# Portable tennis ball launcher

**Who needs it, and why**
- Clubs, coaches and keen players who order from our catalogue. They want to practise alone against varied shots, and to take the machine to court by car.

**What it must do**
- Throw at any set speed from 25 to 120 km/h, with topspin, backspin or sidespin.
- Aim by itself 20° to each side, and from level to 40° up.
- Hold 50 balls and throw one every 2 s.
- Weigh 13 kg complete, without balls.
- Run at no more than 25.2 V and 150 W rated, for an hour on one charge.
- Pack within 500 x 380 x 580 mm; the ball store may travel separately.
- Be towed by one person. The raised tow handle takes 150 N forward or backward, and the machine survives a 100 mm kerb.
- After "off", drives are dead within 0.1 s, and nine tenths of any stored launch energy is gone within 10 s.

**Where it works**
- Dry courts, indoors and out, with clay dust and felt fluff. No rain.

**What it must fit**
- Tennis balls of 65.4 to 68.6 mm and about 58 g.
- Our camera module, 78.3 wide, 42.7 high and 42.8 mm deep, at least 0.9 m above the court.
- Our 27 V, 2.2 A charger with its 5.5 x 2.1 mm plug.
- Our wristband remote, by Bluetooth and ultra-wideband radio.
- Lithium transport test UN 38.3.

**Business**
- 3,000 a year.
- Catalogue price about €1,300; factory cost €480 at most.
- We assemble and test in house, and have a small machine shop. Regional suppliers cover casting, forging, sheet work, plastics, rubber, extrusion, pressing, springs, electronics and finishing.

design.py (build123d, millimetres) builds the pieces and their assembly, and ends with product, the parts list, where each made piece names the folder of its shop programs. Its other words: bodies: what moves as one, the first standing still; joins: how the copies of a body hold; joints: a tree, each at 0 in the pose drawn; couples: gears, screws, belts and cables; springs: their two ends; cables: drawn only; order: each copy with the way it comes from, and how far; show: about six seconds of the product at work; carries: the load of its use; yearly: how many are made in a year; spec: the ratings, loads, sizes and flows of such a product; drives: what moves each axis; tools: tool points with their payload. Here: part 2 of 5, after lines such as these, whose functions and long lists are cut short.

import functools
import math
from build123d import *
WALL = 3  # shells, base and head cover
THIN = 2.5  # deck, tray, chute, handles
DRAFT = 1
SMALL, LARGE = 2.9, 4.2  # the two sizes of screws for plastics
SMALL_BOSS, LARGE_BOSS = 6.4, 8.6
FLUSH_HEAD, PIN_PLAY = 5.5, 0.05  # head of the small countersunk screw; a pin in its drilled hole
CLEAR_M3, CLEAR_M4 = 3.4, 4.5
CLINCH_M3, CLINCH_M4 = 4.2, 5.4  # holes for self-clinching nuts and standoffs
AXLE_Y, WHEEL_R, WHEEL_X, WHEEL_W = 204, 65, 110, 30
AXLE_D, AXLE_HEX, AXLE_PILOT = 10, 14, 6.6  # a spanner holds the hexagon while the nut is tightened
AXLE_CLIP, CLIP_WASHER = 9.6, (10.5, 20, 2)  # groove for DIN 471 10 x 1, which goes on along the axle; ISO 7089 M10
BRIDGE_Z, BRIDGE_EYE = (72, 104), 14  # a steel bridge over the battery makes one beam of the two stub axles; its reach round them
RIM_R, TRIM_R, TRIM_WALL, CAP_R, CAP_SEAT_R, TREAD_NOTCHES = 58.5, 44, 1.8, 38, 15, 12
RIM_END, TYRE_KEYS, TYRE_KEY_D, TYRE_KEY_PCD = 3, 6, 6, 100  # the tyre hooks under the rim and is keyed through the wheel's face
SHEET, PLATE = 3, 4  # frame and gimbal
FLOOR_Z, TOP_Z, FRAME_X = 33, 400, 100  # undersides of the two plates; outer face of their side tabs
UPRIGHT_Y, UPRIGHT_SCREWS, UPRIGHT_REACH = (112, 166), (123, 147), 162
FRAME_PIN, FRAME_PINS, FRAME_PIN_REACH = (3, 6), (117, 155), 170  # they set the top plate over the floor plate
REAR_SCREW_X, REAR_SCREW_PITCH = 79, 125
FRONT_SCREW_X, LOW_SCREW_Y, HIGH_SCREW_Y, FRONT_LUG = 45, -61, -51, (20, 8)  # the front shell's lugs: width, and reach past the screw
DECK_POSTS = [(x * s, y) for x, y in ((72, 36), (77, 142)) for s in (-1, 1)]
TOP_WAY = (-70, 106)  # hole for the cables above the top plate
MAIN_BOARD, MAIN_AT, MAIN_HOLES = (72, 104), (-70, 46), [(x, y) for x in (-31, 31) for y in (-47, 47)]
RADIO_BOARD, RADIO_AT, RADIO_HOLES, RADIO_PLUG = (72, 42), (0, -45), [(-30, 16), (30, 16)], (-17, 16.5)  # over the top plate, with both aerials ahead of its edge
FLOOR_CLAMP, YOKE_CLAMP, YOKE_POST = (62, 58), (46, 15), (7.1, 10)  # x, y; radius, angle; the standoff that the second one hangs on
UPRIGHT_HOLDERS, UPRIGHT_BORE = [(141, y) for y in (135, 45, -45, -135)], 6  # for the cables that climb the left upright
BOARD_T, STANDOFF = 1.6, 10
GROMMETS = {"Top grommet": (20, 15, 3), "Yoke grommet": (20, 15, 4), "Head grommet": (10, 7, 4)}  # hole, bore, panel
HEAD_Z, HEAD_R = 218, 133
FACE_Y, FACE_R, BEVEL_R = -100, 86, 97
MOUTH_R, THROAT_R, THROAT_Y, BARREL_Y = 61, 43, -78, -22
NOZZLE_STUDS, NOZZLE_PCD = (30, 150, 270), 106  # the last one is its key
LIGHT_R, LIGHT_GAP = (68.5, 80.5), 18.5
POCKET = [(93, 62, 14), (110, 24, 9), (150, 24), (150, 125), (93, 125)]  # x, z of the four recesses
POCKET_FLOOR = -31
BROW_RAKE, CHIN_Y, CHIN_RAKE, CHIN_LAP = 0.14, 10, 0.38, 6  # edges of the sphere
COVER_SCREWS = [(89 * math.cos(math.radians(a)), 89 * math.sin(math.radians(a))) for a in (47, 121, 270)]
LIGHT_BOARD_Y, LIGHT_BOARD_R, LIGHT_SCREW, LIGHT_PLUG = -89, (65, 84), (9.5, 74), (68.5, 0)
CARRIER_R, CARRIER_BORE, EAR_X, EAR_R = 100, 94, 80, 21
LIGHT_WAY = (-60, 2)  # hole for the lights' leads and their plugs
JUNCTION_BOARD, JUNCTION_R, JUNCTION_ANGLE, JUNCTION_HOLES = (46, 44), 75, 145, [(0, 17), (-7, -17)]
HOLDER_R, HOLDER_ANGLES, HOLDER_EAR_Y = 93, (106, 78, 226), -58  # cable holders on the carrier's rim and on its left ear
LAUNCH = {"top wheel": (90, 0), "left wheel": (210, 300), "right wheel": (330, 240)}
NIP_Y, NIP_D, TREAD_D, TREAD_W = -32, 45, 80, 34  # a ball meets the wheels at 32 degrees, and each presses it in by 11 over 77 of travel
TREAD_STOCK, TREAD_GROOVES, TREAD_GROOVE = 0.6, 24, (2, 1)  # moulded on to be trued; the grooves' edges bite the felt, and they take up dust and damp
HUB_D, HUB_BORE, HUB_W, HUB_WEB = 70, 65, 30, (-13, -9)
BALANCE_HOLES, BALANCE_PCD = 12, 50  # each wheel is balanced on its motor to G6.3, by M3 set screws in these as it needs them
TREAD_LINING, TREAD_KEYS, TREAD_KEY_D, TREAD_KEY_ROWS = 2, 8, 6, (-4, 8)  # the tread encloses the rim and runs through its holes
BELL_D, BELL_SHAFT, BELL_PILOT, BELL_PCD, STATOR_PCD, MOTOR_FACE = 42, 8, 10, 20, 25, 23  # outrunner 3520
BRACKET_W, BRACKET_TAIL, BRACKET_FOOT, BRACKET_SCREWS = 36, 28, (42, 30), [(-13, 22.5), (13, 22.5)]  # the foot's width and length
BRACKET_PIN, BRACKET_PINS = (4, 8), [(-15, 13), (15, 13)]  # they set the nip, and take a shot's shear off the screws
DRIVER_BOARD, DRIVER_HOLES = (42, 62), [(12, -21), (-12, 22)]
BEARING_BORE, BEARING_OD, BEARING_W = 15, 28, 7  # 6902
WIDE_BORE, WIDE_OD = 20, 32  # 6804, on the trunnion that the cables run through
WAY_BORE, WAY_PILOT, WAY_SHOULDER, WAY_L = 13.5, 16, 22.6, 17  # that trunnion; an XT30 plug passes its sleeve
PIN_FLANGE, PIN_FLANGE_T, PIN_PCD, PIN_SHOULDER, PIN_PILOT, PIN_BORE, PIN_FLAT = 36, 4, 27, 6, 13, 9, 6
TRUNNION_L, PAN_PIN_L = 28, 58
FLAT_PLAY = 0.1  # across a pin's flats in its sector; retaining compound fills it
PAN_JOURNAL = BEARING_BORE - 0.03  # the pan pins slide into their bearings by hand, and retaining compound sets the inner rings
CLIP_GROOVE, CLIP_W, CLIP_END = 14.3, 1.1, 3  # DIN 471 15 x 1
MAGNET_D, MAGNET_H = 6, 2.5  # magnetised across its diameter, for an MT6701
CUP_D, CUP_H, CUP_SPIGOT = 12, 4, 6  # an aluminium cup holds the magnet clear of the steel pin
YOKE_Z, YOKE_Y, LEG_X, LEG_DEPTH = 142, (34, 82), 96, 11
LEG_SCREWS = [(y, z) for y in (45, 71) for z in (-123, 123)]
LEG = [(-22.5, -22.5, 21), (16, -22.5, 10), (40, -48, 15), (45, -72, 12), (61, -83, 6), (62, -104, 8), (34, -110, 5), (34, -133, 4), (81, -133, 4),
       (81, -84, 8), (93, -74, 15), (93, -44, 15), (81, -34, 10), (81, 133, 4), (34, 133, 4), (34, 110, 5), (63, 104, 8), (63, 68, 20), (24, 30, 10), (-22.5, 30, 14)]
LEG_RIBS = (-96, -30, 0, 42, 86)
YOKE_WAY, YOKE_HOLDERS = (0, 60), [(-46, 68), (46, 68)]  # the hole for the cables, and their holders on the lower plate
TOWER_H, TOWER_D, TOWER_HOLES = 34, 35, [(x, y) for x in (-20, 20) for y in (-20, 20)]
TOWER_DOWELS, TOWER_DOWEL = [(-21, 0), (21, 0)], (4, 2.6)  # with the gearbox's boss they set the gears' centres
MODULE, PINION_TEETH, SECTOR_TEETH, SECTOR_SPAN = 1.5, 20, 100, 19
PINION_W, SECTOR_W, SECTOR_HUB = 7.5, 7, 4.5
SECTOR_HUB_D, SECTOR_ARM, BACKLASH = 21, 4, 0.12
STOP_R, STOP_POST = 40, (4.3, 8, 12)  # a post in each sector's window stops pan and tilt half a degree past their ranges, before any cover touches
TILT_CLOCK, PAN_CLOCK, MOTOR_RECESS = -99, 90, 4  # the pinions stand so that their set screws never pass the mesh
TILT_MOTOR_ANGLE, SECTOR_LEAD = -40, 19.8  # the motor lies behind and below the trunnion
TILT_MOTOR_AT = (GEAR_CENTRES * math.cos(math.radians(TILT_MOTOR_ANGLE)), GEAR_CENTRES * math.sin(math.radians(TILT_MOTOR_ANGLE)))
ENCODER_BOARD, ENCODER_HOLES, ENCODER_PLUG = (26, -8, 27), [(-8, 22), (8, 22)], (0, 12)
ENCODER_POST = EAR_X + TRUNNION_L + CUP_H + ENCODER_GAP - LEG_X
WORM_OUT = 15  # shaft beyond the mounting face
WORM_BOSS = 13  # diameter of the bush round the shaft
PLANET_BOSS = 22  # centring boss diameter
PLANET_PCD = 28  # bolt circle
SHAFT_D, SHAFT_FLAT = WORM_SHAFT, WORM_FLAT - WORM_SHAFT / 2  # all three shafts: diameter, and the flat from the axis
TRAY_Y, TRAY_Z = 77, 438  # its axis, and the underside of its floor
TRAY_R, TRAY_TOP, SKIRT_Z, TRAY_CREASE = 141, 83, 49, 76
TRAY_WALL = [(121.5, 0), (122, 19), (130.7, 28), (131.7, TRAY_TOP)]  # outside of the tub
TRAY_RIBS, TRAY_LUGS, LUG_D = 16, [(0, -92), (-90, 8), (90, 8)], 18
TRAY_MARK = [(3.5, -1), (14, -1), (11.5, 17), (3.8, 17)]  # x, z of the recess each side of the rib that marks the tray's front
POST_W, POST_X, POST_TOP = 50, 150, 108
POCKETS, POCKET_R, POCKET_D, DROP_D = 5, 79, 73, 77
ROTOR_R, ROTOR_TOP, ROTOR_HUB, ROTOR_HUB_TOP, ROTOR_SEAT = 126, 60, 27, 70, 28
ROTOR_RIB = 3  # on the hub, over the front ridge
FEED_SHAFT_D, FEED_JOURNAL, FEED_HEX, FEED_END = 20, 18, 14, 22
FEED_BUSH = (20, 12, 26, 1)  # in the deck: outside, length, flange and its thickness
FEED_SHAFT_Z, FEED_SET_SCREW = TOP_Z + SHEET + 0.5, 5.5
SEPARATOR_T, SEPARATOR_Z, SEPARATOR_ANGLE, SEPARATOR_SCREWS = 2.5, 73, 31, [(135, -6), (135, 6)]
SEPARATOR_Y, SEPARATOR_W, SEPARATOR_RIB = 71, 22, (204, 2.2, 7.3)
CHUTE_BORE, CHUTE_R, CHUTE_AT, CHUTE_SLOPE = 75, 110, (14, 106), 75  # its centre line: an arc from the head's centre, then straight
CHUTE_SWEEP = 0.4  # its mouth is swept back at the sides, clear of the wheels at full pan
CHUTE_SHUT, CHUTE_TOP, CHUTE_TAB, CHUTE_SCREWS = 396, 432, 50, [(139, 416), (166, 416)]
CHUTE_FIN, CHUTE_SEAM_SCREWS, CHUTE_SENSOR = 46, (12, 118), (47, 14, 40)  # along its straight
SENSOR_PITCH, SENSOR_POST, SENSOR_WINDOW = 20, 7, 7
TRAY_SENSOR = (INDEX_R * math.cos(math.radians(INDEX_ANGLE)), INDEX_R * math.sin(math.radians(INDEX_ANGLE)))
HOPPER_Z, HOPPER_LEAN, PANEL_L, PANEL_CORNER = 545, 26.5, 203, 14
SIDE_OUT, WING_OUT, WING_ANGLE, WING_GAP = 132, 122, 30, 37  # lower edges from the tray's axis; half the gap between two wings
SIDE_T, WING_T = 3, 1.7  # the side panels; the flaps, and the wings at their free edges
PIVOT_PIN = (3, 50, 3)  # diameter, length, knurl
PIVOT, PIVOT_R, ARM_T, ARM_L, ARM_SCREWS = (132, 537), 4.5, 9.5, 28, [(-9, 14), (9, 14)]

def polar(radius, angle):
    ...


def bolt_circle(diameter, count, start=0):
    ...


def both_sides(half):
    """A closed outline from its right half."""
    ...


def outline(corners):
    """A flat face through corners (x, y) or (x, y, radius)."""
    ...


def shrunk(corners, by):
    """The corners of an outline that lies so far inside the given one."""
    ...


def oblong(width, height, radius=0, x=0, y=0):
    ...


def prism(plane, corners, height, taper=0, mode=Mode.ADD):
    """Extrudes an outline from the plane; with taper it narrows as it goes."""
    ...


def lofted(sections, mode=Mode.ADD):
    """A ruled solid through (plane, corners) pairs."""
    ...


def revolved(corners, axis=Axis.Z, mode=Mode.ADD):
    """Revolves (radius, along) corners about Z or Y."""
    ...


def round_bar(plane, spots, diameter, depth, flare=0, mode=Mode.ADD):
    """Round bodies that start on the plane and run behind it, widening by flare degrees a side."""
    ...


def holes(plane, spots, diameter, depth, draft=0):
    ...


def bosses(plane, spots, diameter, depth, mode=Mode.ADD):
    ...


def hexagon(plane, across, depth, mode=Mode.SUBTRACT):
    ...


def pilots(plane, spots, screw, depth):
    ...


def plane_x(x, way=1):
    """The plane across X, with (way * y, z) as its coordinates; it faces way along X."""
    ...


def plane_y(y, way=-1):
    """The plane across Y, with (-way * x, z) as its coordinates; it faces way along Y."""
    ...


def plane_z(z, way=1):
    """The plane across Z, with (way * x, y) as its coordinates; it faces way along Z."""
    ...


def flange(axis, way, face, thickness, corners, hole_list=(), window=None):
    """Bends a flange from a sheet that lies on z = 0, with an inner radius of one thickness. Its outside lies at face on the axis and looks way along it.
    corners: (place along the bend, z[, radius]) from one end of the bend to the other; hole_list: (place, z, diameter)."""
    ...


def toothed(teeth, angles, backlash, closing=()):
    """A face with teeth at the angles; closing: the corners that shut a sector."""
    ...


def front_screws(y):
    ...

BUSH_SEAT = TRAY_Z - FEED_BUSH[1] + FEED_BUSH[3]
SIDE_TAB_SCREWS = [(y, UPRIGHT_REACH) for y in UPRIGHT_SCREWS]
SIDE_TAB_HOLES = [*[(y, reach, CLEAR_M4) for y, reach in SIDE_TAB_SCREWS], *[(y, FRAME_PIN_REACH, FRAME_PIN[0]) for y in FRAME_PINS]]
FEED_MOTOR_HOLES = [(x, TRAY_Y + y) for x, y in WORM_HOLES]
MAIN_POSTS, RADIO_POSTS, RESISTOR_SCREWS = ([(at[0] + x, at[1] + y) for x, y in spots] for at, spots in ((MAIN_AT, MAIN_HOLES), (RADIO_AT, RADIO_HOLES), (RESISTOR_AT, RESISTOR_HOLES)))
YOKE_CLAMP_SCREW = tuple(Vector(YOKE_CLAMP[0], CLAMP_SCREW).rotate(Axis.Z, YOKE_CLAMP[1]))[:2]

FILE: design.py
def make_top_plate():
    edge, front, end, notch = FRAME_X - 2 * SHEET, HIGH_SCREW_Y - FRONT_LUG[1], 174, CHUTE_TAB + 2 * SHEET
    with BuildPart() as plate:
        prism(Plane.XY, both_sides([(57, front, 4), (edge, 10, 20), (edge, end, 4), (notch, end), (notch, 126, 3), (34, 104, 20)]), SHEET)
        top = plane_z(SHEET)
        holes(top, [(0, 0)], 22, SHEET)
        holes(top, [(0, TRAY_Y)], WORM_BOSS + 0.1, SHEET)
        holes(top, TOWER_DOWELS, TOWER_DOWEL[0], SHEET)
        holes(top, [TOP_WAY], GROMMETS["Top grommet"][0], SHEET)
        holes(top, FEED_MOTOR_HOLES, CLEAR_M4, SHEET)
        holes(top, [*TOWER_HOLES, *DECK_POSTS, *front_screws(HIGH_SCREW_Y)], CLINCH_M4, SHEET)
        holes(top, ENCODER_HOLES + RADIO_POSTS, CLINCH_M3, SHEET)
        for way in (-1, 1):
            flange("x", way, way * FRAME_X, SHEET, [(UPRIGHT_Y[0], -30, 6), (UPRIGHT_Y[1] - 4, -30, 6)], [(y, HEAD_Z + reach - TOP_Z, d) for y, reach, d in SIDE_TAB_HOLES])
            flange("x", -way, way * CHUTE_TAB, SHEET, [(131, 23, 5), (end, 23, 5)], [(y, z - TOP_Z, CLEAR_M4) for y, z in CHUTE_SCREWS])
    return plate.part


def make_upright():
    """X is the product's y; Y runs along it from its middle; its flange looks inward."""
    half, front, edge = TOP_Z - HEAD_Z - SHEET - 0.5, UPRIGHT_Y[0], UPRIGHT_Y[1] - 2 * SHEET
    depth = FRAME_X - SHEET - REAR_SCREW_X
    with BuildPart() as upright:
        prism(Plane.XY, [(front, -half, 4), (edge, -half, 4), (edge, half, 4), (front, half, 4)], SHEET)
        holes(plane_z(SHEET), [(y, s * reach) for y, reach in SIDE_TAB_SCREWS for s in (-1, 1)], CLINCH_M4, SHEET)
        holes(plane_z(SHEET), [(y, s * FRAME_PIN_REACH) for y in FRAME_PINS for s in (-1, 1)], FRAME_PIN[0], SHEET)
        holes(plane_z(SHEET), UPRIGHT_HOLDERS, CLEAR_M4, SHEET)
        with BuildSketch():
            with Locations((front + 21, 0)), GridLocations(0, 90, 1, 3):
                SlotOverall(64, 20, rotation=90)
        extrude(amount=SHEET, mode=Mode.SUBTRACT)
        span = REAR_SCREW_PITCH + 14
        flange("x", 1, UPRIGHT_Y[1], SHEET, [(-span, depth + 9, 5), (span, depth + 9, 5)], [(k * REAR_SCREW_PITCH, depth, CLINCH_M4) for k in (-1, 0, 1)])
    return upright.part


BRIDGE_SCREWS = [(side * REAR_SCREW_X, HEAD_Z - REAR_SCREW_PITCH) for side in (-1, 1)]


def make_axle_bridge():
    """It lies on the uprights' flanges: Z runs backward from them, and Y downward from the floor."""
    face, (low, high), reach, eye = FRAME_X - SHEET, BRIDGE_Z, AXLE_Y - UPRIGHT_Y[1], BRIDGE_EYE
    cheek = [(-high, reach - eye, 12), (-WHEEL_R - eye, reach + eye, 12), (eye - WHEEL_R, reach + eye, 10), (eye - WHEEL_R, reach - eye, 12), (-low, 3 * PLATE, 6)]
    with BuildPart() as bridge:
        prism(Plane.XY, oblong(2 * face - 4 * PLATE, high - low, y=-(low + high) / 2), PLATE)
        holes(plane_z(PLATE), [(x, -z) for x, z in BRIDGE_SCREWS], CLEAR_M4, PLATE)
        for way in (-1, 1):
            flange("x", way, way * face, PLATE, cheek, [(-WHEEL_R, reach, AXLE_D + 0.1)])
    return bridge.part


# Transport wheels: Z runs outward along the axle from the wheel's inner face


WHEEL_FACE, WHEEL_SEAT, CAP_TOE = WHEEL_W - 3, 18, 1


def wheel_dish(inset=0):
    return [(0, RIM_END - inset), (RIM_R - inset, RIM_END - inset), (RIM_R - 0.5 - inset, WHEEL_FACE - inset, 4 - inset), (CAP_SEAT_R + inset, WHEEL_FACE - inset),
            (CAP_SEAT_R - 0.15 + inset, WHEEL_SEAT - inset), (0, WHEEL_SEAT - inset)]


def trim_arcs(inset=0):
    """The three arcs of the wheel that show between tyre and cap."""
    inner, outer, top, gap = CAP_R + 0.2 + inset, TRIM_R - 0.3 - inset, WHEEL_W - 0.5 - inset, 7.5 + 1.5 * inset
    section = Plane.XZ * outline([(inner, WHEEL_FACE - THIN - 0.5 * inset), (outer, WHEEL_FACE - THIN - 0.5 * inset), (outer - 0.15, top), (inner + 0.15, top)])
    add([Rot(0, 0, angle + gap) * Solid.revolve(section, 120 - 2 * gap, Axis.Z) for angle in (0, 120, 240)])


def tyre_keys(mode):
    """Dovetailed plugs between the spokes."""
    round_bar(plane_z(WHEEL_FACE), bolt_circle(TYRE_KEY_PCD, TYRE_KEYS, 30), TYRE_KEY_D, THIN, 20, mode)


def make_wheel():
    with BuildPart() as room:
        revolved(wheel_dish(THIN))
        trim_arcs(TRIM_WALL)
        bosses(plane_z(-2, -1), [(0, 0)], AXLE_D + 5.4, WHEEL_W, Mode.SUBTRACT)
        for angle in range(0, 180, 60):  # spokes
            prism(Plane(Pos(0, 0, WHEEL_W) * Rot(0, 0, angle)), oblong(2 * RIM_R, 2.1), 4 - WHEEL_W, 0.7, Mode.SUBTRACT)
    with BuildPart() as wheel:
        revolved(wheel_dish())
        trim_arcs()
        add(room.part, mode=Mode.SUBTRACT)
        bosses(plane_z(0, -1), [(0, 0)], AXLE_D + 5, RIM_END + 1)
        tyre_keys(Mode.SUBTRACT)
        holes(plane_z(WHEEL_SEAT), [(0, 0)], AXLE_D + 0.5, WHEEL_SEAT, 0.5)
    return wheel.part


def make_tyre():
    with BuildPart() as tyre:
        revolved([(RIM_R - THIN, RIM_END), (RIM_R - THIN + 0.1, 1), (WHEEL_R - 3, 1), (WHEEL_R - 0.3, 5, 4), (WHEEL_R, WHEEL_W / 2), (WHEEL_R - 0.4, WHEEL_W - 4.5, 6), (WHEEL_R - 7, WHEEL_W, 6), (TRIM_R + 1, WHEEL_W),
                  (TRIM_R, WHEEL_FACE + CAP_TOE + 0.5), (TRIM_R, WHEEL_FACE + CAP_TOE + 0.1), (TRIM_R + 0.8, WHEEL_FACE + CAP_TOE + 0.1), (TRIM_R + 0.8, WHEEL_SEAT)])
        revolved([*wheel_dish()[:3], (0, WHEEL_FACE)], mode=Mode.SUBTRACT)
        tyre_keys(Mode.ADD)
        with BuildSketch(plane_z(WHEEL_W - 10)):
            with PolarLocations(WHEEL_R + 2.4, TREAD_NOTCHES, 15):
                RectangleRounded(8, 11, 1.5)
        extrude(amount=10, mode=Mode.SUBTRACT)
    return tyre.part


def make_wheel_cap():
    with BuildPart() as cap:
        revolved([(0, WHEEL_FACE), (CAP_SEAT_R - 2, WHEEL_FACE), (CAP_SEAT_R - 1.85, WHEEL_SEAT + 2), (CAP_SEAT_R - 0.7, WHEEL_SEAT + 2), (CAP_SEAT_R - 0.28, WHEEL_SEAT + 3),
                  (CAP_SEAT_R - 0.17, WHEEL_FACE), (CAP_R, WHEEL_FACE), (CAP_R - 0.03, WHEEL_FACE + 1.2), (CAP_R - 1.5, WHEEL_W - 0.4), (CAP_R - 8, WHEEL_W - 0.4), (CAP_R - 10, WHEEL_W - 1.2), (0, WHEEL_W - 1.2)])
        for angle in (0, 120, 240):
            face = Plane(Pos(0, 0, WHEEL_FACE) * Rot(0, 0, angle))
            prism(face, oblong(9, 6, x=TRIM_R - 4.9), 2.4, 10)
            prism(face, oblong(4, 5, x=TRIM_R - 1.4), CAP_TOE)  # snaps under the tyre's lip
    return cap.part


AXLE_SHOULDER = FRAME_X - WHEEL_X
AXLE_THREAD, AXLE_GROOVE, AXLE_COLLAR = 20, WHEEL_SEAT + CLIP_WASHER[2] + 0.3, 2 * AXLE_HEX / math.sqrt(3)
AXLE_STEP = AXLE_SHOULDER - AXLE_PILOT
AXLE = [(3.2, AXLE_SHOULDER - AXLE_THREAD), (4, AXLE_SHOULDER - AXLE_THREAD + 0.8), (4, AXLE_STEP - 2), (3.2, AXLE_STEP - 2), (3.2, AXLE_STEP),
        (AXLE_D / 2 - 0.3, AXLE_STEP), (AXLE_D / 2, AXLE_STEP + 0.3), (AXLE_D / 2, AXLE_SHOULDER),
        (AXLE_COLLAR / 2 + 1, AXLE_SHOULDER), (AXLE_COLLAR / 2 + 1, -0.3), (AXLE_D / 2, -0.3), (AXLE_D / 2, AXLE_GROOVE), (AXLE_CLIP / 2, AXLE_GROOVE), (AXLE_CLIP / 2, AXLE_GROOVE + CLIP_W),
        (AXLE_D / 2, AXLE_GROOVE + CLIP_W), (AXLE_D / 2, AXLE_GROOVE + 3), (AXLE_D / 2 - 0.6, AXLE_GROOVE + 3.6)]  # M8


def make_axle():
    with BuildPart() as axle:
        revolved([(0, AXLE[0][1]), *AXLE, (0, AXLE[-1][1])])
        hexagon(plane_z(AXLE[-1][1]), AXLE_HEX, AXLE[-1][1] - AXLE[0][1], Mode.INTERSECT)
    return axle.part


# Gimbal. The legs are built about the head's centre


TRUNNION_ANGLE = TILT_MOTOR_ANGLE + SECTOR_LEAD
TRUNNION_HOLES = bolt_circle(PIN_PCD, 3, TRUNNION_ANGLE)
PAN_PIN_HOLES = bolt_circle(PIN_PCD, 3, 90)
TILT_MOTOR_HOLES = [(TILT_MOTOR_AT[0] + y, TILT_MOTOR_AT[1] + z) for y, z in bolt_circle(PLANET_PCD, 4, 45)]
BEARING_X = EAR_X + PIN_SHOULDER
BEARING_SEAT, BEARING_SHOULDER = BEARING_OD - 0.04, 24  # press fit for a 6902; the shoulder meets its outer ring only
WIDE_SEAT = WIDE_OD - 0.04  # press fit for a 6804
TILT_STOP = polar(STOP_R, TILT_MOTOR_ANGLE)
TOWER_SIDE, TOWER_FLANGE = 52, 3.5

def make_yoke_plate():
    face = LEG_X + PLATE
    edge = face - 2 * PLATE
    with BuildPart() as plate:
        prism(Plane.XY, both_sides([(16, -24, 20), (70, YOKE_Y[0], 10), (edge, YOKE_Y[0]), (edge, YOKE_Y[1])]), PLATE)
        top = plane_z(PLATE)
        holes(top, [(0, 0)], PIN_PILOT + 0.2, PLATE)
        holes(top, PAN_PIN_HOLES + YOKE_HOLDERS, CLEAR_M4, PLATE)
        holes(top, [YOKE_CLAMP_SCREW], YOKE_POST[0], PLATE)
        holes(top, [YOKE_WAY], GROMMETS["Yoke grommet"][0], PLATE)
        for way in (-1, 1):
            flange("x", way, way * face, PLATE, [(y, 28, 6) for y in YOKE_Y], [(y, YOKE_Z + z, CLEAR_M4) for y, z in LEG_SCREWS if z < 0])
    return plate.part


def plain_leg(seat, bearing, boss):
    inner = LEG_X - LEG_DEPTH
    with BuildPart() as room:
        prism(plane_x(LEG_X - WALL), shrunk(LEG, 2.8), -LEG_DEPTH, -DRAFT)
        bosses(plane_x(BEARING_X, -1), [(0, 0)], bearing + 2 * boss, 8, Mode.SUBTRACT)
        bosses(plane_x(inner, -1), [(-y, z) for y, z in LEG_SCREWS], LARGE_BOSS, 9, Mode.SUBTRACT)
        for z in LEG_RIBS:
            prism(plane_x(LEG_X - 2), oblong(200, 2.2, y=z), -7, DRAFT, Mode.SUBTRACT)
    with BuildPart() as leg:
        prism(plane_x(LEG_X), LEG, -LEG_DEPTH, DRAFT)
        add(room.part, mode=Mode.SUBTRACT)
        holes(plane_x(BEARING_X, -1), [(0, 0)], seat, BEARING_W)
        holes(plane_x(BEARING_X, -1), [(0, 0)], bearing + 1, 0.8, 45)
        holes(plane_x(LEG_X), [(0, 0)], bearing - BEARING_OD + BEARING_SHOULDER, WALL)
        pilots(plane_x(inner, -1), [(-y, z) for y, z in LEG_SCREWS], LARGE, LEG_DEPTH)
    return leg.part


def make_left_leg(seat=WIDE_SEAT):
    with BuildPart() as leg:
        mirror(plain_leg(seat, WIDE_OD, 2.3), Plane.YZ)
    return leg.part


def motor_recess(inset, longer=0, deeper=0):
    """The right leg's web steps inward, so that the tilt motor's shaft stays clear of the shell."""
    with BuildPart() as recess:
        prism(plane_x(LEG_X), shrunk(LEG, inset), -MOTOR_RECESS - deeper, DRAFT)
        prism(plane_x(LEG_X), oblong(80, 44 + 2 * longer, x=TILT_MOTOR_AT[0], y=TILT_MOTOR_AT[1]), -MOTOR_RECESS - deeper, DRAFT, Mode.INTERSECT)
    return recess.part


def make_right_leg(seat=BEARING_SEAT):
    with BuildPart() as leg:
        add(plain_leg(seat, BEARING_OD, 2.7))
        bosses(plane_x(LEG_X - LEG_DEPTH, -1), [(-TILT_STOP[0], TILT_STOP[1])], LARGE_BOSS, 9)
        pilots(plane_x(LEG_X - LEG_DEPTH, -1), [(-TILT_STOP[0], TILT_STOP[1])], LARGE, LEG_DEPTH)
        add(motor_recess(1, 3.6, WALL))
        add(motor_recess(2.8), mode=Mode.SUBTRACT)
        holes(plane_x(LEG_X - MOTOR_RECESS), [TILT_MOTOR_AT], PLANET_BOSS + 0.2, WALL)
        holes(plane_x(LEG_X - MOTOR_RECESS), TILT_MOTOR_HOLES, 3.2, WALL)
        bosses(plane_x(LEG_X + ENCODER_POST), ENCODER_HOLES, SMALL_BOSS - 0.4, ENCODER_POST)
        pilots(plane_x(LEG_X + ENCODER_POST), ENCODER_HOLES, SMALL, 13)
    return leg.part


def make_bearing_tower(seat=BEARING_SEAT):
    with BuildPart() as tower:
        prism(Plane.XY, oblong(TOWER_SIDE, TOWER_SIDE, 6), TOWER_FLANGE, DRAFT)
        bosses(plane_z(TOWER_H), [(0, 0)], TOWER_D - 1, TOWER_H - 1)
        for angle in (0, 90):
            lofted([(Plane(Pos(0, 0, z) * Rot(0, 0, angle)), oblong(length, t)) for z, length, t in ((1, 50, 2.4), (TOWER_H - 8, TOWER_D - 2, 1.8))])
        with BuildPart(mode=Mode.SUBTRACT):
            mouth, waist = BEARING_OD / 2 + 0.5, BEARING_OD / 2 - 0.4
            revolved([(0, 0), (mouth, 0), (seat / 2, mouth - seat / 2), (seat / 2, BEARING_W), (waist, BEARING_W), (waist - 0.25, TOWER_H - BEARING_W),
                      (seat / 2, TOWER_H - BEARING_W), (seat / 2, TOWER_H - mouth + seat / 2), (mouth, TOWER_H), (0, TOWER_H)])
            for angle in range(0, 360, 60):  # ribs between the two seats, which are their shoulders
                prism(Plane(Pos(0, 0, TOWER_H - BEARING_W) * Rot(0, 0, angle + 15)), oblong(4, 2.4, x=BEARING_SHOULDER / 2 + 2), 2 * BEARING_W - TOWER_H, 0.7, Mode.SUBTRACT)
        holes(plane_z(TOWER_FLANGE), TOWER_HOLES, CLEAR_M4, TOWER_FLANGE, DRAFT)
        bosses(plane_z(-TOWER_DOWEL[1], -1), TOWER_DOWELS, TOWER_DOWEL[0] - 0.4, TOWER_DOWEL[1])  # 0.3 of play at the root, which the gears' backlash takes up
    return tower.part


def pin_profile(length, diameter):
    """Radius and place of a gimbal pin's corners, from the pilot to the free end."""
    journal, groove, shoulder = diameter / 2, length - CLIP_END, 9
    return [(PIN_PILOT / 2 - 0.4, -3), (PIN_PILOT / 2, -2.6), (PIN_PILOT / 2, 0), (PIN_FLANGE / 2, 0), (PIN_FLANGE / 2, PIN_FLANGE_T), (shoulder, PIN_FLANGE_T), (shoulder, PIN_SHOULDER),
            (journal, PIN_SHOULDER), (journal, groove), (CLIP_GROOVE / 2, groove), (CLIP_GROOVE / 2, groove + CLIP_W), (journal, groove + CLIP_W), (journal, length - 0.5), (journal - 0.5, length)]


PIN_FLAT_L = CLIP_END + SECTOR_W + SECTOR_HUB


def gimbal_pin(length, diameter):
    with BuildPart() as pin:
        revolved([(PIN_BORE / 2, -3), *pin_profile(length, diameter), (PIN_BORE / 2, length)])
        for side in (-1, 1):
            prism(plane_z(length), oblong(4, BEARING_BORE, x=side * (PIN_FLAT - FLAT_PLAY / 2 + 2)), -PIN_FLAT_L, mode=Mode.SUBTRACT)
        holes(plane_z(PIN_FLANGE_T), bolt_circle(PIN_PCD, 3), 4, PIN_FLANGE_T)  # M4
    return pin.part


def make_trunnion():
    return gimbal_pin(TRUNNION_L, BEARING_BORE)


def make_pan_pin():
    return gimbal_pin(PAN_PIN_L, PAN_JOURNAL)


WAY_PROFILE = [(WAY_PILOT / 2 - 0.4, -3), (WAY_PILOT / 2, -2.6), (WAY_PILOT / 2, 0), (PIN_FLANGE / 2, 0), (PIN_FLANGE / 2, PIN_FLANGE_T), (WAY_SHOULDER / 2, PIN_FLANGE_T),
               (WAY_SHOULDER / 2, PIN_SHOULDER), (WIDE_BORE / 2, PIN_SHOULDER), (WIDE_BORE / 2, WAY_L - 0.5), (WIDE_BORE / 2 - 0.5, WAY_L)]


def make_cable_trunnion():
    with BuildPart() as pin:
        revolved([(WAY_BORE / 2, -3), *WAY_PROFILE, (WAY_BORE / 2, WAY_L)])
        holes(plane_z(PIN_FLANGE_T), bolt_circle(PIN_PCD, 3), 4, PIN_FLANGE_T)  # M4
    return pin.part


CUP = [(PIN_BORE / 2 - 0.4, -CUP_SPIGOT), (PIN_BORE / 2 - 0.02, 0.4 - CUP_SPIGOT), (PIN_BORE / 2 - 0.02, 0), (CUP_D / 2, 0), (CUP_D / 2, CUP_H)]
CUP_BORE = MAGNET_D + 0.1


def make_magnet_cup():
    with BuildPart() as cup:
        revolved([(0, -CUP_SPIGOT), *CUP, (0, CUP_H)])
        holes(plane_z(CUP_H), [(0, 0)], CUP_BORE, MAGNET_H)
    return cup.part


SECTOR_R = MODULE * SECTOR_TEETH / 2


def keyed_bore(diameter, flat, sides=(0,)):
    """A bore that flats key on its shaft; sides: the angles at which they lie."""
    with BuildSketch() as section:
        Circle(diameter / 2)
        with Locations([Rot(0, 0, side) * Pos(flat, 0) for side in sides]):
            Rectangle(diameter, diameter, align=(Align.MIN, Align.CENTER), mode=Mode.SUBTRACT)
    return section.sketch.face()


def sector_bore(stock=0):
    """A slip fit on the two flats of a gimbal pin."""
    return keyed_bore(BEARING_BORE + 0.02 - 2 * stock, PIN_FLAT - stock, (0, 180))


def sector_plan():
    """The toothed outline, and the window in it."""
    pitch, hub, root = 360 / SECTOR_TEETH, SECTOR_HUB_D / 2, SECTOR_R - 1.25 * MODULE
    half = SECTOR_SPAN / 2 * pitch
    heel = polar(hub - 1, half + 70)
    angles = [pitch * (k - SECTOR_SPAN // 2) for k in range(SECTOR_SPAN)]
    edge = [(hub + SECTOR_ARM, -hub - 0.5, 3), (*polar(root - SECTOR_ARM, 5 - half), 3), (*polar(root - SECTOR_ARM, -half / 3), 40)]
    return toothed(SECTOR_TEETH, angles, BACKLASH, [heel, (heel[0], -heel[1])]), outline([*edge, *[(x, -y, r) for x, y, r in reversed(edge)]])


def make_sector():
    teeth, window = sector_plan()
    with BuildPart() as sector:
        extrude(teeth, SECTOR_W, dir=(0, 0, 1))
        extrude(window, SECTOR_W, mode=Mode.SUBTRACT)
        round_bar(plane_z(SECTOR_W + SECTOR_HUB), [(0, 0)], SECTOR_HUB_D, SECTOR_W + SECTOR_HUB)
        extrude(sector_bore(), SECTOR_W + SECTOR_HUB, mode=Mode.SUBTRACT)
    return sector.part


PINION_TIP = MODULE * (PINION_TEETH + 2) / 2
PINION_BORE = (SHAFT_D + 0.04, SHAFT_FLAT + 0.02)  # the shaft is bought, so the play comes off the bore


def make_pinion():
    with BuildPart() as pinion:
        extrude(toothed(PINION_TEETH, [360 * (k + 0.5) / PINION_TEETH for k in range(PINION_TEETH)], BACKLASH), PINION_W, dir=(0, 0, 1))
        extrude(keyed_bore(*PINION_BORE), PINION_W, mode=Mode.SUBTRACT)
        holes(plane_x(PINION_TIP), [(0, PINION_W / 2)], 4, PINION_TIP)  # M4, between two teeth that never mesh
    return pinion.part


def board(corners, screws):
    with BuildPart() as bare:
        prism(Plane.XY, corners, BOARD_T)
        holes(plane_z(BOARD_T), screws, 3.2, BOARD_T)
    return bare.part


ENCODER_OUTLINE = both_sides([(ENCODER_BOARD[0] / 2, y, 2) for y in ENCODER_BOARD[1:]])


def make_encoder_board():
    return board(ENCODER_OUTLINE, ENCODER_HOLES)


def make_driver_board():
    return board(oblong(*DRIVER_BOARD, 2), DRIVER_HOLES)


def make_junction_board():
    return board(oblong(*JUNCTION_BOARD, 2), JUNCTION_HOLES)


def make_main_board():
    return board(oblong(*MAIN_BOARD, 3), MAIN_HOLES)


def make_radio_board():
    return board(oblong(*RADIO_BOARD, 3), RADIO_HOLES)


# Head, built about its centre


HEAD = Pos(0, 0, HEAD_Z)
CARRIER_BACK = THROAT_Y + PLATE
BRACKET_END = CARRIER_BACK - NIP_Y


def wheel_frame(angle, axis):
    """At a launch wheel's centre: Z along its axis toward the bracket, Y backward."""
    (x, z), (tx, tz) = polar((NIP_D + TREAD_D) / 2, angle), polar(1, axis)
    return Plane((x, NIP_Y, z), (tz, 0, -tx), (tx, 0, tz))


WHEEL_FRAMES = {name: wheel_frame(*angles) for name, angles in LAUNCH.items()}
BRACKET_SPOTS, BRACKET_PIN_SPOTS = ([(p.X, p.Z) for frame in WHEEL_FRAMES.values() for x, z in spots for p in [frame.from_local_coords((x, 0, MOTOR_FACE + z))]] for spots in (BRACKET_SCREWS, BRACKET_PINS))
JUNCTION_WAY = Vector(polar(1, JUNCTION_ANGLE)[0], 0, polar(1, JUNCTION_ANGLE)[1])
JUNCTION = Plane(JUNCTION_WAY * JUNCTION_R + (0, THROAT_Y + STANDOFF, 0), JUNCTION_WAY, (0, 1, 0))
JUNCTION_POSTS = [(p.X, p.Z) for spot in JUNCTION_HOLES for p in [JUNCTION.from_local_coords(spot)]]


def make_carrier(drilled=True):
    """Z runs backward from its front face, and Y downward."""
    edge, reach = EAR_X - 2 * PLATE, -THROAT_Y
    down = lambda spots: [(x, -z) for x, z in spots]
    with BuildPart() as carrier:
        with BuildSketch():
            Circle(CARRIER_R)
            Rectangle(2 * edge, 3 * CARRIER_R, mode=Mode.INTERSECT)
            Circle(CARRIER_BORE / 2, mode=Mode.SUBTRACT)
        extrude(amount=PLATE)
        top = plane_z(PLATE)
        holes(top, down([*BRACKET_SPOTS, *COVER_SCREWS, polar(NOZZLE_PCD / 2, NOZZLE_STUDS[-1]), *[polar(HOLDER_R, a) for a in HOLDER_ANGLES]]), CLEAR_M4, PLATE)
        holes(top, down(JUNCTION_POSTS), CLINCH_M3, PLATE)
        if drilled:
            holes(top, down(BRACKET_PIN_SPOTS), BRACKET_PIN[0], PLATE)
        holes(top, down([LIGHT_WAY]), GROMMETS["Head grommet"][0], PLATE)
        for way in (-1, 1):
            seats = [(-z, reach + y, CLEAR_M4) for y, z in TRUNNION_HOLES]
            seats += [(0, reach, PIN_PILOT + 0.2)] if way > 0 else [(0, reach, WAY_PILOT + 0.2), (0, reach + HOLDER_EAR_Y, CLEAR_M4)]
            flange("x", way, way * EAR_X, PLATE, [(-EAR_R, reach + EAR_R, EAR_R - 2), (EAR_R, reach + EAR_R, EAR_R - 2)], seats)
    return carrier.part


def make_motor_bracket(drilled=True):
    half, edge, (foot, length) = BRACKET_W / 2, BRACKET_END + 2 * PLATE, BRACKET_FOOT
    with BuildPart() as bracket:
        prism(Plane.XY, both_sides([(foot / 2, edge), (foot / 2, edge + 6, 10), (half, -12, 10), (half, BRACKET_TAIL, 5)]), PLATE)
        top = plane_z(PLATE)
        holes(top, [(0, 0)], BELL_SHAFT + 5, PLATE)
        holes(top, bolt_circle(STATOR_PCD, 4, 45), CLEAR_M3, PLATE)
        holes(top, DRIVER_HOLES, CLINCH_M3, PLATE)
        flange("y", -1, BRACKET_END, PLATE, [(-foot / 2, length, 7), (foot / 2, length, 7)], [(x, z, CLINCH_M4) for x, z in BRACKET_SCREWS])
        if drilled:
            holes(plane_y(BRACKET_END), BRACKET_PINS, BRACKET_PIN[0], PLATE)
    return bracket.part


TREAD_KEY_PLACES = [Plane(Rot(0, 0, 360 * (k + row / 2) / TREAD_KEYS) * Pos(HUB_D / 2, 0, z) * Rot(0, 90, 0)) for row, z in enumerate(TREAD_KEY_ROWS) for k in range(TREAD_KEYS)]


def make_launch_hub():
    rim, bore, pilot, end = HUB_D / 2, HUB_BORE / 2, BELL_PILOT / 2, HUB_W / 2
    with BuildPart() as hub:  # of steel, as the flywheel that carries a slow ball through the nip
        revolved([(rim, -end), (rim, end), (bore, end), (bore, HUB_WEB[1], 0.8), (pilot, HUB_WEB[1]), (pilot, HUB_WEB[0]), (bore, HUB_WEB[0], 0.8), (bore, -end)])
        holes(plane_z(HUB_WEB[1]), bolt_circle(BELL_PCD, 4), CLEAR_M3, HUB_WEB[1] - HUB_WEB[0])
        holes(plane_z(HUB_WEB[1]), bolt_circle(BALANCE_PCD, BALANCE_HOLES), 3, HUB_WEB[1] - HUB_WEB[0])  # M3
        add([Solid.make_cylinder(TREAD_KEY_D / 2, 5, place.offset(-4.5)) for place in TREAD_KEY_PLACES], mode=Mode.SUBTRACT)
    return hub.part


def make_tread(trued=True):
    """Moulded on the blasted and primed rim, which it also holds by its lining and its plugs. It is then cut true to the hub's bore, and loses its draft, gate and parting line."""
    end, lining, (width, depth), crown = TREAD_W / 2, HUB_BORE / 2 - TREAD_LINING, TREAD_GROOVE, TREAD_D / 2 + TREAD_STOCK
    with BuildPart() as tread:
        revolved([(lining + 0.1, -end), (lining, HUB_WEB[0]), (lining - 0.2, HUB_WEB[1]), (lining + 0.2, end), (crown - 0.3, end, 2.5), (crown, 0), (crown - 0.3, -end, 2.5)])
        add(make_launch_hub(), mode=Mode.SUBTRACT)
        groove = lofted([(plane_z(z), oblong(4 + 2 * grow, width + grow, x=TREAD_D / 2 - depth + 2)) for z, grow in ((-end, 0.4), (0, 0), (end, 0.4))], Mode.PRIVATE)
        add([Rot(0, 0, 360 * (k + 0.5) / TREAD_GROOVES) * groove for k in range(TREAD_GROOVES)], mode=Mode.SUBTRACT)
        if trued:
            Cylinder(TREAD_D / 2, TREAD_W + 2, mode=Mode.INTERSECT)
    return tread.part


def head_ball(inset, back):
    """The sphere with its flat face and bevel, as far back as y = back."""
    slope = (-math.sqrt(HEAD_R**2 - BEVEL_R**2) - FACE_Y) / (BEVEL_R - FACE_R)
    corner, face = FACE_R - 0.36 * inset, FACE_Y + inset
    with BuildSketch() as section:
        Circle(HEAD_R - inset)
        add(outline([(0, face), (corner, face, 5 - inset), (corner + 70, face + 70 * slope), (corner + 70, back), (0, back)]), mode=Mode.INTERSECT)
    return Solid.revolve(section.sketch.face(), 360, Axis.Y)


def head_pockets(wall, mode=Mode.SUBTRACT):
    for sx in (-1, 1):
        for sz in (-1, 1):
            prism(plane_y(POCKET_FLOOR + wall), [(sx * x, sz * z, r) for x, z, r in shrunk(POCKET, -wall)], 62 + wall, -1.5, mode)


def light_arc(grow=0, radii=LIGHT_R, gap=LIGHT_GAP):
    with BuildSketch() as arc:
        Circle(radii[1] + grow)
        Circle(radii[0] - grow, mode=Mode.SUBTRACT)
        with Locations((gap - grow, 0)):
            Rectangle(HEAD_R, 2 * HEAD_R, align=(Align.MIN, Align.CENTER), mode=Mode.INTERSECT)
        fillet(arc.vertices().filter_by_position(Axis.X, 0, radii[0] / 2), 2.4 + grow)
    return arc.sketch.face()


LIGHT_SCREWS = [(LIGHT_SCREW[0], side * LIGHT_SCREW[1]) for side in (-1, 1)]
COVER_SCREWS_BEHIND = [(-x, z) for x, z in COVER_SCREWS]
LAP_R = HEAD_R - WALL / 2


def make_head_cover():
    light_screws = both_sides(LIGHT_SCREWS)
    with BuildPart() as room:
        add(head_ball(WALL, 1))
        head_pockets(WALL)
        bosses(plane_y(THROAT_Y, 1), COVER_SCREWS_BEHIND, LARGE_BOSS, 20, Mode.SUBTRACT)
        bosses(plane_y(LIGHT_BOARD_Y, 1), light_screws, SMALL_BOSS, 9, Mode.SUBTRACT)
    with BuildPart() as cover:
        add(head_ball(0, 0))
        head_pockets(0)
        add(room.part, mode=Mode.SUBTRACT)
        prism(plane_x(-150), [(0, 0), (10, 0), (10, 150), (-150 * BROW_RAKE, 150)], 300, mode=Mode.SUBTRACT)
        revolve(outline([(LAP_R - 5, -CHIN_LAP - 0.2), (LAP_R - 0.05, -CHIN_LAP - 0.2), (LAP_R + 0.1, 1), (LAP_R - 5, 1)]), Axis.Y, 180, mode=Mode.SUBTRACT)
        holes(plane_y(FACE_Y), [(0, 0)], 2 * MOUTH_R + 0.8, WALL)
        for turn in (0, 180):
            extrude(plane_y(FACE_Y) * Rot(0, 0, turn) * light_arc(0.1), -WALL, mode=Mode.SUBTRACT)
        pilots(plane_y(THROAT_Y, 1), COVER_SCREWS_BEHIND, LARGE, 15)
        pilots(plane_y(LIGHT_BOARD_Y, 1), light_screws, SMALL, 8.8)
    return cover.part


def chin_edges():
    prism(plane_x(-150), [(-20, -0.5), (CHIN_Y, -0.9), (CHIN_Y + 150 * CHIN_RAKE, -150), (-20, -150)], 300, mode=Mode.INTERSECT)


def make_chin():
    inner = HEAD_R - WALL
    with BuildPart() as chin:
        with BuildSketch() as section:
            Circle(HEAD_R)
            Circle(inner, mode=Mode.SUBTRACT)
            Rectangle(HEAD_R + 1, 70, align=Align.MIN, mode=Mode.INTERSECT)
            add(outline([(inner, 0), (inner + 0.1, -CHIN_LAP), (LAP_R - 0.15, -CHIN_LAP), (LAP_R - 0.03, 0)]))
        revolve(axis=Axis.Y, revolution_arc=180)
        chin_edges()
    return chin.part


NOZZLE_BORE = [(0, FACE_Y), (MOUTH_R - 0.8, FACE_Y), (THROAT_R + 0.9, THROAT_Y, 4), (THROAT_R, BARREL_Y), (0, BARREL_Y)]


def make_nozzle():
    seat = FACE_Y + WALL
    studs = [polar(NOZZLE_PCD / 2, angle) for angle in NOZZLE_STUDS]
    with BuildPart() as nozzle:
        revolved([(0, FACE_Y), (0, BARREL_Y), (THROAT_R + 2.2, BARREL_Y), (THROAT_R + 3.4, THROAT_Y + 0.9, 2),
                  (MOUTH_R - 1.5, seat + 2.4), (MOUTH_R + 3, seat + 2.4), (MOUTH_R + 3, seat), (MOUTH_R, seat), (MOUTH_R, FACE_Y)], Axis.Y)
        bosses(plane_y(THROAT_Y, 1), studs, 3.8, 12)  # they stand on the carrier
        bosses(plane_y(THROAT_Y + 3, 1), studs[-1:], 3.7, 3)
        revolved(NOZZLE_BORE, Axis.Y, Mode.SUBTRACT)
        for frame in WHEEL_FRAMES.values():  # slots for the launch wheels and their motors
            half, start = TREAD_W / 2 + 2.5, -TREAD_D / 2 - 1
            slot = [(MOTOR_FACE + 3, start, 3), (MOTOR_FACE + 4, 20), (-half - 1, 20), (-half, start, 3)]
            prism(Plane(frame.origin + frame.x_dir * 32, frame.z_dir, -frame.x_dir), slot, 64, mode=Mode.SUBTRACT)
    return nozzle.part


def make_diffuser():
    """Z runs forward from its board."""
    height = LIGHT_BOARD_Y - FACE_Y
    with BuildPart() as diffuser:
        loft([light_arc(-0.15), plane_z(height - WALL) * light_arc(), plane_z(height) * light_arc()], ruled=True)
        extrude(plane_z(height - WALL) * light_arc(1.6), -1.5)
        loft([light_arc(-1.5), plane_z(height - 2) * light_arc(-1.7)], ruled=True, mode=Mode.SUBTRACT)
    return diffuser.part


def make_light_board():
    with BuildPart() as bare:
        extrude(light_arc(0, LIGHT_BOARD_R, 5), BOARD_T)
        holes(plane_z(BOARD_T), LIGHT_SCREWS, 3.2, BOARD_T)
    return bare.part


# Feeder. The chute is built about the head's centre, tray and rotor about the middle of the tray's underside


TRAY = Pos(0, TRAY_Y, TRAY_Z)
CHUTE_AXIS = Axis((0, *CHUTE_AT), (-1, 0, 0))
CHUTE = Plane((0, CHUTE_AT[0] + polar(CHUTE_R, CHUTE_SLOPE - 90)[0], CHUTE_AT[1] + polar(CHUTE_R, CHUTE_SLOPE - 90)[1]), (1, 0, 0), (0, *polar(1, CHUTE_SLOPE)))
CHUTE_SIDE = Plane(CHUTE.origin, CHUTE.y_dir, (1, 0, 0))  # the seam's plane: x behind the straight, y along it
CHUTE_SEAM = [(CHUTE_FIN, along) for along in CHUTE_SEAM_SCREWS]
CHUTE_SENSOR_SCREWS = [(CHUTE_SENSOR[1], CHUTE_SENSOR[2] + side * SENSOR_PITCH / 2) for side in (-1, 1)]


def chute_quarter(back):
    with BuildSketch(CHUTE) as section:
        Circle(CHUTE_BORE / 2 + THIN)
        Circle(CHUTE_BORE / 2, mode=Mode.SUBTRACT)
        Rectangle(CHUTE_BORE, CHUTE_BORE, align=(Align.MIN, Align.MIN if back else Align.MAX), mode=Mode.INTERSECT)
    return section.sketch


def chute_ends():
    high = CHUTE_TOP - HEAD_Z
    ends = lambda mouth, top: [(mouth, -60), (240, -60), (240, top), (mouth, top)]
    lofted([(plane_x(x), ends(CHUTE_AT[0] + 0.5 + CHUTE_SWEEP * x, high - x * math.tan(math.radians(DRAFT)))) for x in (0, 60)], Mode.INTERSECT)


def plain_chute():
    """The right half: a trough, which is shut all round only under the deck."""
    low, high = CHUTE_SHUT - HEAD_Z, CHUTE_TOP - HEAD_Z
    spots = [(y, z - HEAD_Z) for y, z in CHUTE_SCREWS]
    with BuildPart() as chute:
        extrude(chute_quarter(False), 170)
        prism(plane_x(0), [(60, low), (200, low), (200, high + 40), (60, high + 40)], 60, DRAFT, Mode.INTERSECT)
        extrude(chute_quarter(True), 170)
        revolve(chute_quarter(True), CHUTE_AXIS, CHUTE_SLOPE)
        prism(CHUTE_SIDE, [(CHUTE_BORE / 2 + 1, -4), (CHUTE_FIN + 5, 5, 4), (CHUTE_FIN + 5, 126, 4), (CHUTE_BORE / 2 + 1, 134)], THIN)
        with BuildPart():
            bosses(plane_x(CHUTE_TAB), spots, LARGE_BOSS, 18)
            round_bar(CHUTE.offset(170), [(0, 0)], CHUTE_BORE + THIN, 100, mode=Mode.SUBTRACT)
        pilots(plane_x(CHUTE_TAB), spots, LARGE, 12)
        chute_ends()
    return chute.part


def make_right_chute():
    posts = CHUTE_SIDE.offset(CHUTE_SENSOR[0])
    with BuildPart() as chute:
        add(plain_chute())
        bosses(CHUTE_SIDE.offset(8), CHUTE_SEAM, SMALL_BOSS, 7)
        pilots(CHUTE_SIDE.offset(8), CHUTE_SEAM, SMALL, 8)
        bosses(posts, CHUTE_SENSOR_SCREWS, SMALL_BOSS, 11.2)
        pilots(posts, CHUTE_SENSOR_SCREWS, SMALL, 10)
        holes(posts, [CHUTE_SENSOR[1:]], 7.4, 20, DRAFT)
    return chute.part


def make_left_chute():
    with BuildPart() as chute:
        mirror(plain_chute(), Plane.YZ)
        holes(CHUTE_SIDE, CHUTE_SEAM, 3.2, THIN)
    return chute.part


FEED_SHOULDER = TRAY_Z + ROTOR_SEAT - FEED_SHAFT_Z
FEED_SOCKET = TOP_Z + WORM_OUT - FEED_SHAFT_Z
FEED_TOP = FEED_SHOULDER + FEED_END
FEED_COLLAR, FEED_GUIDED = BUSH_SEAT - FEED_BUSH[3] - 1 - FEED_SHAFT_Z, TRAY_Z + 9 - FEED_SHAFT_Z  # the journal between them runs in the deck's bush and centres the rotor's sleeve
FEED_STEPS = [(FEED_SHAFT_D / 2, FEED_COLLAR), (FEED_JOURNAL / 2 - 0.02, FEED_COLLAR), (FEED_JOURNAL / 2 - 0.02, FEED_GUIDED), (FEED_JOURNAL / 2 - 0.25, FEED_GUIDED + 1), (FEED_JOURNAL / 2 - 0.25, FEED_SHOULDER)]
FEED_SPIGOT = [FEED_STEPS[-1], (FEED_STEPS[-1][0], FEED_TOP - 2.25), (FEED_HEX / 2 - 0.5, FEED_TOP)]
FEED_SCREWS = [Rot(0, 0, angle) * Pos(0, 0, FEED_SET_SCREW) * Rot(0, 90, 0) for angle in (0, 90)]  # the first one bears on the motor shaft's flat


def make_feed_shaft():
    radius = FEED_SHAFT_D / 2
    with BuildPart() as shaft:
        revolved([(0, FEED_SHOULDER), *FEED_SPIGOT, (0, FEED_TOP)])
        hexagon(plane_z(FEED_TOP), FEED_HEX, FEED_END, Mode.INTERSECT)
        revolved([(0, 0), (radius - 0.5, 0), (radius, 0.5), *FEED_STEPS, (0, FEED_SHOULDER)])
        holes(plane_z(0, -1), [(0, 0)], SHAFT_D, FEED_SOCKET + 1.5)
        for screw in FEED_SCREWS:
            holes(Plane(screw).offset(radius), [(0, 0)], 5, radius - 2)  # M5
    return shaft.part


SEPARATOR_ANGLES = (SEPARATOR_ANGLE, 180 - SEPARATOR_ANGLE)
SEPARATOR_SEATS = [Rot(0, 0, angle) * Pos(0, 0, SEPARATOR_Z) for angle in SEPARATOR_ANGLES]
PIVOT_AT = (PIVOT[0], PIVOT[1] - TRAY_Z)


POST_LEDGE, CHEEK_X = TRAY_R - 6, PIVOT[0] - 4


def post_x(z):
    """The outer face of a hopper post at height z of the tray."""
    return TRAY_R + (POST_X - TRAY_R) * (z - SKIRT_Z) / (POST_TOP - SKIRT_Z)

def post_width(mode=Mode.INTERSECT):
    prism(plane_z(SKIRT_Z), oblong(80, POST_W + 1, x=TRAY_R), POST_TOP - SKIRT_Z, 0.6, mode)


def post_hollow(wall=2.2):
    """Between a post's cheeks, open above and below."""
    with BuildPart() as hollow:
        prism(plane_y(-POST_W), [(POST_LEDGE - 0.5, SKIRT_Z - 1), (post_x(SKIRT_Z - 1) - wall, SKIRT_Z - 1), (post_x(POST_TOP + 1) - wall, POST_TOP + 1), (POST_LEDGE - 15, POST_TOP + 1),
                                 (POST_LEDGE - 15, TRAY_TOP), (POST_LEDGE - 1.2, TRAY_TOP)], -2 * POST_W)
        prism(plane_z(POST_TOP + 1), oblong(80, POST_W - 6.8, x=TRAY_R), SKIRT_Z - POST_TOP - 2, 0.6, Mode.INTERSECT)
    return hollow.part


def arm_face_x(z):
    """Where the open hopper's hinge bracket lies at height z of the tray."""
    lean = math.radians(HOPPER_LEAN)
    return SIDE_OUT + ARM_T / math.cos(lean) + (z + TRAY_Z - HOPPER_Z) * math.tan(lean)


def make_tray(drilled=True):
    (r0, _), (r1, z1), (r2, z2), (r3, _) = TRAY_WALL
    ledge, fin = POST_LEDGE, PIVOT[0] + 8
    with BuildPart() as room:  # under the rim
        revolved([(r2, z2), (TRAY_R - 2.4, z2), (TRAY_R - 2.4, SKIRT_Z), (TRAY_R - 3, TRAY_CREASE - 0.6), (ledge - 0.4, TRAY_TOP - THIN), (r3, TRAY_TOP - THIN)])
        for seat in SEPARATOR_SEATS:
            prism(Plane(seat).offset(-THIN), oblong(30, 29, x=ledge), 15, -DRAFT, Mode.SUBTRACT)
            bosses(Plane(seat * Pos(0, 0, -10) * Rot(180, 0, 0)), SEPARATOR_SCREWS, SMALL_BOSS + 1.2, 9, Mode.SUBTRACT)
        sections = [(SKIRT_Z - 10, r2, 1.1), (SKIRT_Z, TRAY_R - 2, 1.3), (TRAY_TOP, TRAY_R - 2, 1.95)]
        rib = lofted([(plane_z(z), [(r2 - 2, -t / 2), (r, -t / 2), (r, t / 2), (r2 - 2, t / 2)]) for z, r, t in sections], Mode.PRIVATE)
        angles = [360 * (k + 0.5) / TRAY_RIBS for k in range(TRAY_RIBS)]
        add([Rot(0, 0, angle) * rib for angle in angles if all(abs(angle - seat) > 10 for seat in SEPARATOR_ANGLES)], mode=Mode.SUBTRACT)
    with BuildPart() as post:
        prism(plane_y(-POST_W), [(ledge, SKIRT_Z), (TRAY_R, SKIRT_Z), (POST_X, POST_TOP), (arm_face_x(POST_TOP), POST_TOP), (PIVOT[0] + 2, PIVOT_AT[1] + PIVOT_R),
                                 (CHEEK_X + 0.3, PIVOT_AT[1] + PIVOT_R, 3.5), (CHEEK_X, TRAY_TOP - 1), (ledge, TRAY_TOP - 1)], -2 * POST_W)
        post_width()
        holes(plane_z(POST_TOP), [(0, 0)], 2 * (r3 - THIN + 0.4), POST_TOP)
    with BuildPart() as chimney:  # with four fins that stop the hinge bracket
        add(post_hollow())
        with BuildPart(mode=Mode.SUBTRACT):
            for y in (-13.5, -4.5, 4.5, 13.5):
                prism(plane_z(SKIRT_Z), oblong(24, 2.4, x=fin + 11, y=y), POST_TOP - SKIRT_Z, 0.55)
            crease = POST_TOP - (arm_face_x(POST_TOP) - fin) / math.tan(math.radians(HOPPER_LEAN))
            prism(plane_y(-POST_W), [(fin - 1, SKIRT_Z), (fin + 20, SKIRT_Z), (fin + 20, POST_TOP), (arm_face_x(POST_TOP), POST_TOP), (fin, crease)], -2 * POST_W, mode=Mode.INTERSECT)
    with BuildPart() as tray:
        revolved([(0, 0), (r0, 0, 3), (r1, z1), (r2, z2), (r2 + 0.35, SKIRT_Z - 10.5), (TRAY_R - 2.6, SKIRT_Z - 10.5), (TRAY_R - 2.6, SKIRT_Z), (TRAY_R, SKIRT_Z), (TRAY_R - 0.6, TRAY_CREASE), (ledge + 1, TRAY_TOP),
                  (r3 - THIN, TRAY_TOP, 1), (r2 - THIN, z2 + 1), (r1 - THIN, z1 + 1), (r0 - THIN, THIN, 1), (0, THIN)])
        add([post.part, Rot(0, 0, 180) * post.part])
        add([room.part, chimney.part, Rot(0, 0, 180) * chimney.part], mode=Mode.SUBTRACT)
        for seat in SEPARATOR_SEATS:
            prism(Plane(seat), oblong(30, SEPARATOR_W + 2, x=ledge), 15, -DRAFT, Mode.SUBTRACT)
            pilots(Plane(seat), SEPARATOR_SCREWS, SMALL, 10)
        with BuildPart(mode=Mode.SUBTRACT):
            for side in (-1, 1):
                prism(plane_y(-r2), [(side * x, z) for x, z in TRAY_MARK], -15)
            revolved([(0, -2), (r0 - 0.9, -2), (r1 - 0.8, z1), (0, z1)], mode=Mode.SUBTRACT)
        bosses(plane_z(-4, -1), [(-x, y) for x, y in TRAY_LUGS], LUG_D, 5)
        holes(plane_z(-4, -1), [(-x, y) for x, y in TRAY_LUGS], LUG_D - 3.6, 4, DRAFT)
        holes(plane_z(THIN), [(0, POCKET_R)], DROP_D, THIN)
        holes(plane_z(THIN), [(0, 0)], FEED_JOURNAL + 2, THIN)
        holes(plane_z(THIN), [TRAY_SENSOR], SENSOR_WINDOW, THIN)
        if drilled:
            holes(plane_y(-POST_W), both_sides([PIVOT_AT]), PIVOT_PIN[0] + PIN_PLAY, 2 * POST_W)
    return tray.part


def rotor_pockets(wall):
    """Five funnels; where they meet they leave the ridges that stir the balls."""
    radius, knee, flare = POCKET_D / 2 + wall, 40 - 0.6 * wall, 50
    cup = Solid.revolve(Plane.XZ * outline([(0, 0), (radius - 0.1, 0), (radius + 0.7, knee, 8 - wall), (radius + 0.7 + flare, knee + 0.58 * flare), (0, knee + 0.58 * flare)]), 360, Axis.Z)
    add([Rot(0, 0, 90 + 360 * k / POCKETS) * Pos(POCKET_R, 0) * cup for k in range(POCKETS)], mode=Mode.SUBTRACT)


ROTOR_BOTTOM, ROTOR_SKIRT, ROTOR_ROOF = THIN + 1.5, 34, ROTOR_SEAT + FEED_END + 0.3


def make_rotor():
    bottom, skirt, roof = ROTOR_BOTTOM, ROTOR_SKIRT, ROTOR_ROOF
    with BuildPart() as room:
        revolved([(0, 1), (ROTOR_R + 5, 1), (ROTOR_R + 5, skirt), (ROTOR_R - 2.2, skirt), (ROTOR_R - 2.7, ROTOR_TOP - THIN), (0, ROTOR_TOP - THIN)])
        rotor_pockets(THIN)
        revolved([(0, bottom), (FEED_JOURNAL / 2 + 1.8, bottom), (FEED_JOURNAL / 2 + 2.25, roof), (ROTOR_HUB / 2, roof), (ROTOR_HUB / 2 + 0.1, ROTOR_TOP), (0, ROTOR_TOP)], mode=Mode.SUBTRACT)
    with BuildPart() as rotor:
        revolved([(0, bottom), (ROTOR_R, bottom), (ROTOR_R, skirt), (ROTOR_R - 0.5, ROTOR_TOP), (0, ROTOR_TOP)])
        rotor_pockets(0)
        bosses(plane_z(ROTOR_HUB_TOP), [(0, 0)], ROTOR_HUB - 0.5, ROTOR_HUB_TOP - roof)
        prism(plane_z(roof), oblong(ROTOR_RIB, 2 * ROTOR_RIB, 0.8, y=ROTOR_RIB / 2 - ROTOR_HUB / 2 - 0.6), ROTOR_HUB_TOP - 1 - roof, 0.6)
        add(room.part, mode=Mode.SUBTRACT)
        holes(plane_z(ROTOR_HUB_TOP), [(0, 0)], ROTOR_HUB - 5, ROTOR_HUB_TOP - roof - THIN, DRAFT)
        holes(plane_z(bottom, -1), [(0, 0)], FEED_JOURNAL + 0.2, ROTOR_SEAT - bottom, 0.51)  # its sleeve
        with BuildSketch(plane_z(ROTOR_SEAT)):  # slips on the feed shaft
            RegularPolygon(FEED_HEX / 2 + 0.35, 6, major_radius=False)
        extrude(amount=roof - ROTOR_SEAT, taper=0.55, mode=Mode.SUBTRACT)
    return rotor.part


def make_separator():
    """A bridge with round edges from rim to rim, which keeps the heap off the pocket over the drop hole."""
    half, (length, thick, high) = SEPARATOR_W / 2, SEPARATOR_RIB
    on_seat = lambda out, beside: tuple(Vector(out, beside).rotate(Axis.Z, SEPARATOR_ANGLE))[:2]
    right = [(60, SEPARATOR_Y - half, 60), (*on_seat(122, -half), 6), (*on_seat(139, -half), 2), (*on_seat(139, half), 2), (*on_seat(126, half), 6), (60, SEPARATOR_Y + half, 60)]
    with BuildPart() as bridge:
        prism(Plane.XY, both_sides(right), SEPARATOR_T)
        fillet(bridge.faces().filter_by(Plane.XY).edges(), 1.1)
        with BuildPart() as rib:
            lofted([(plane_z(SEPARATOR_T + up), oblong(length - 8 * up, thick - 0.04 * up, y=SEPARATOR_Y)) for up in (0, high)])
            fillet(rib.faces().sort_by(Axis.Z)[-1].edges().filter_by(Axis.X), 0.8)
        holes(plane_z(SEPARATOR_T), both_sides([on_seat(*spot) for spot in SEPARATOR_SCREWS]), 3.2, SEPARATOR_T)
    return bridge.part


# Hopper. In a panel, X runs along its lower edge, Y up its slope, and Z outward from its outer face


def panel_frame(azimuth, out):
    return Pos(0, TRAY_Y, HOPPER_Z) * Rot(0, 0, azimuth) * Pos(0, -out) * Rot(90 + HOPPER_LEAN, 0, 0)


def spread(up, depth):
    """How much further from the tray's axis a point of a panel lies than its lower edge."""
    along, across = polar(1, HOPPER_LEAN)
    return up * across - depth * along


def side_edge(up, depth):
    along, across = polar(1, WING_ANGLE)
    return (WING_OUT + spread(up, depth) - (SIDE_OUT + spread(up, depth)) * across) / along


def wing_edge(up, depth, x=None):
    """X in a wing of the line that lies x from the hopper's middle; without x, of its corner with the side panel."""
    along, across = polar(1, WING_ANGLE)
    return ((x or SIDE_OUT + spread(up, depth)) - (WING_OUT + spread(up, depth)) * across) / along


def hinge_line(edge, depth, hand):
    """A frame on a hinge line at the panel's lower edge: Y along the line, Z inward."""
    slant = math.degrees(math.atan(hand * (edge(1, depth) - edge(0, depth))))
    return Pos(hand * edge(0, depth), 0, -depth) * Rot(0, 0, -slant) * Rot(0, 180, 0)


FLAP_DEPTH = WING_T + 0.1  # so that a flap folds flat on its wing
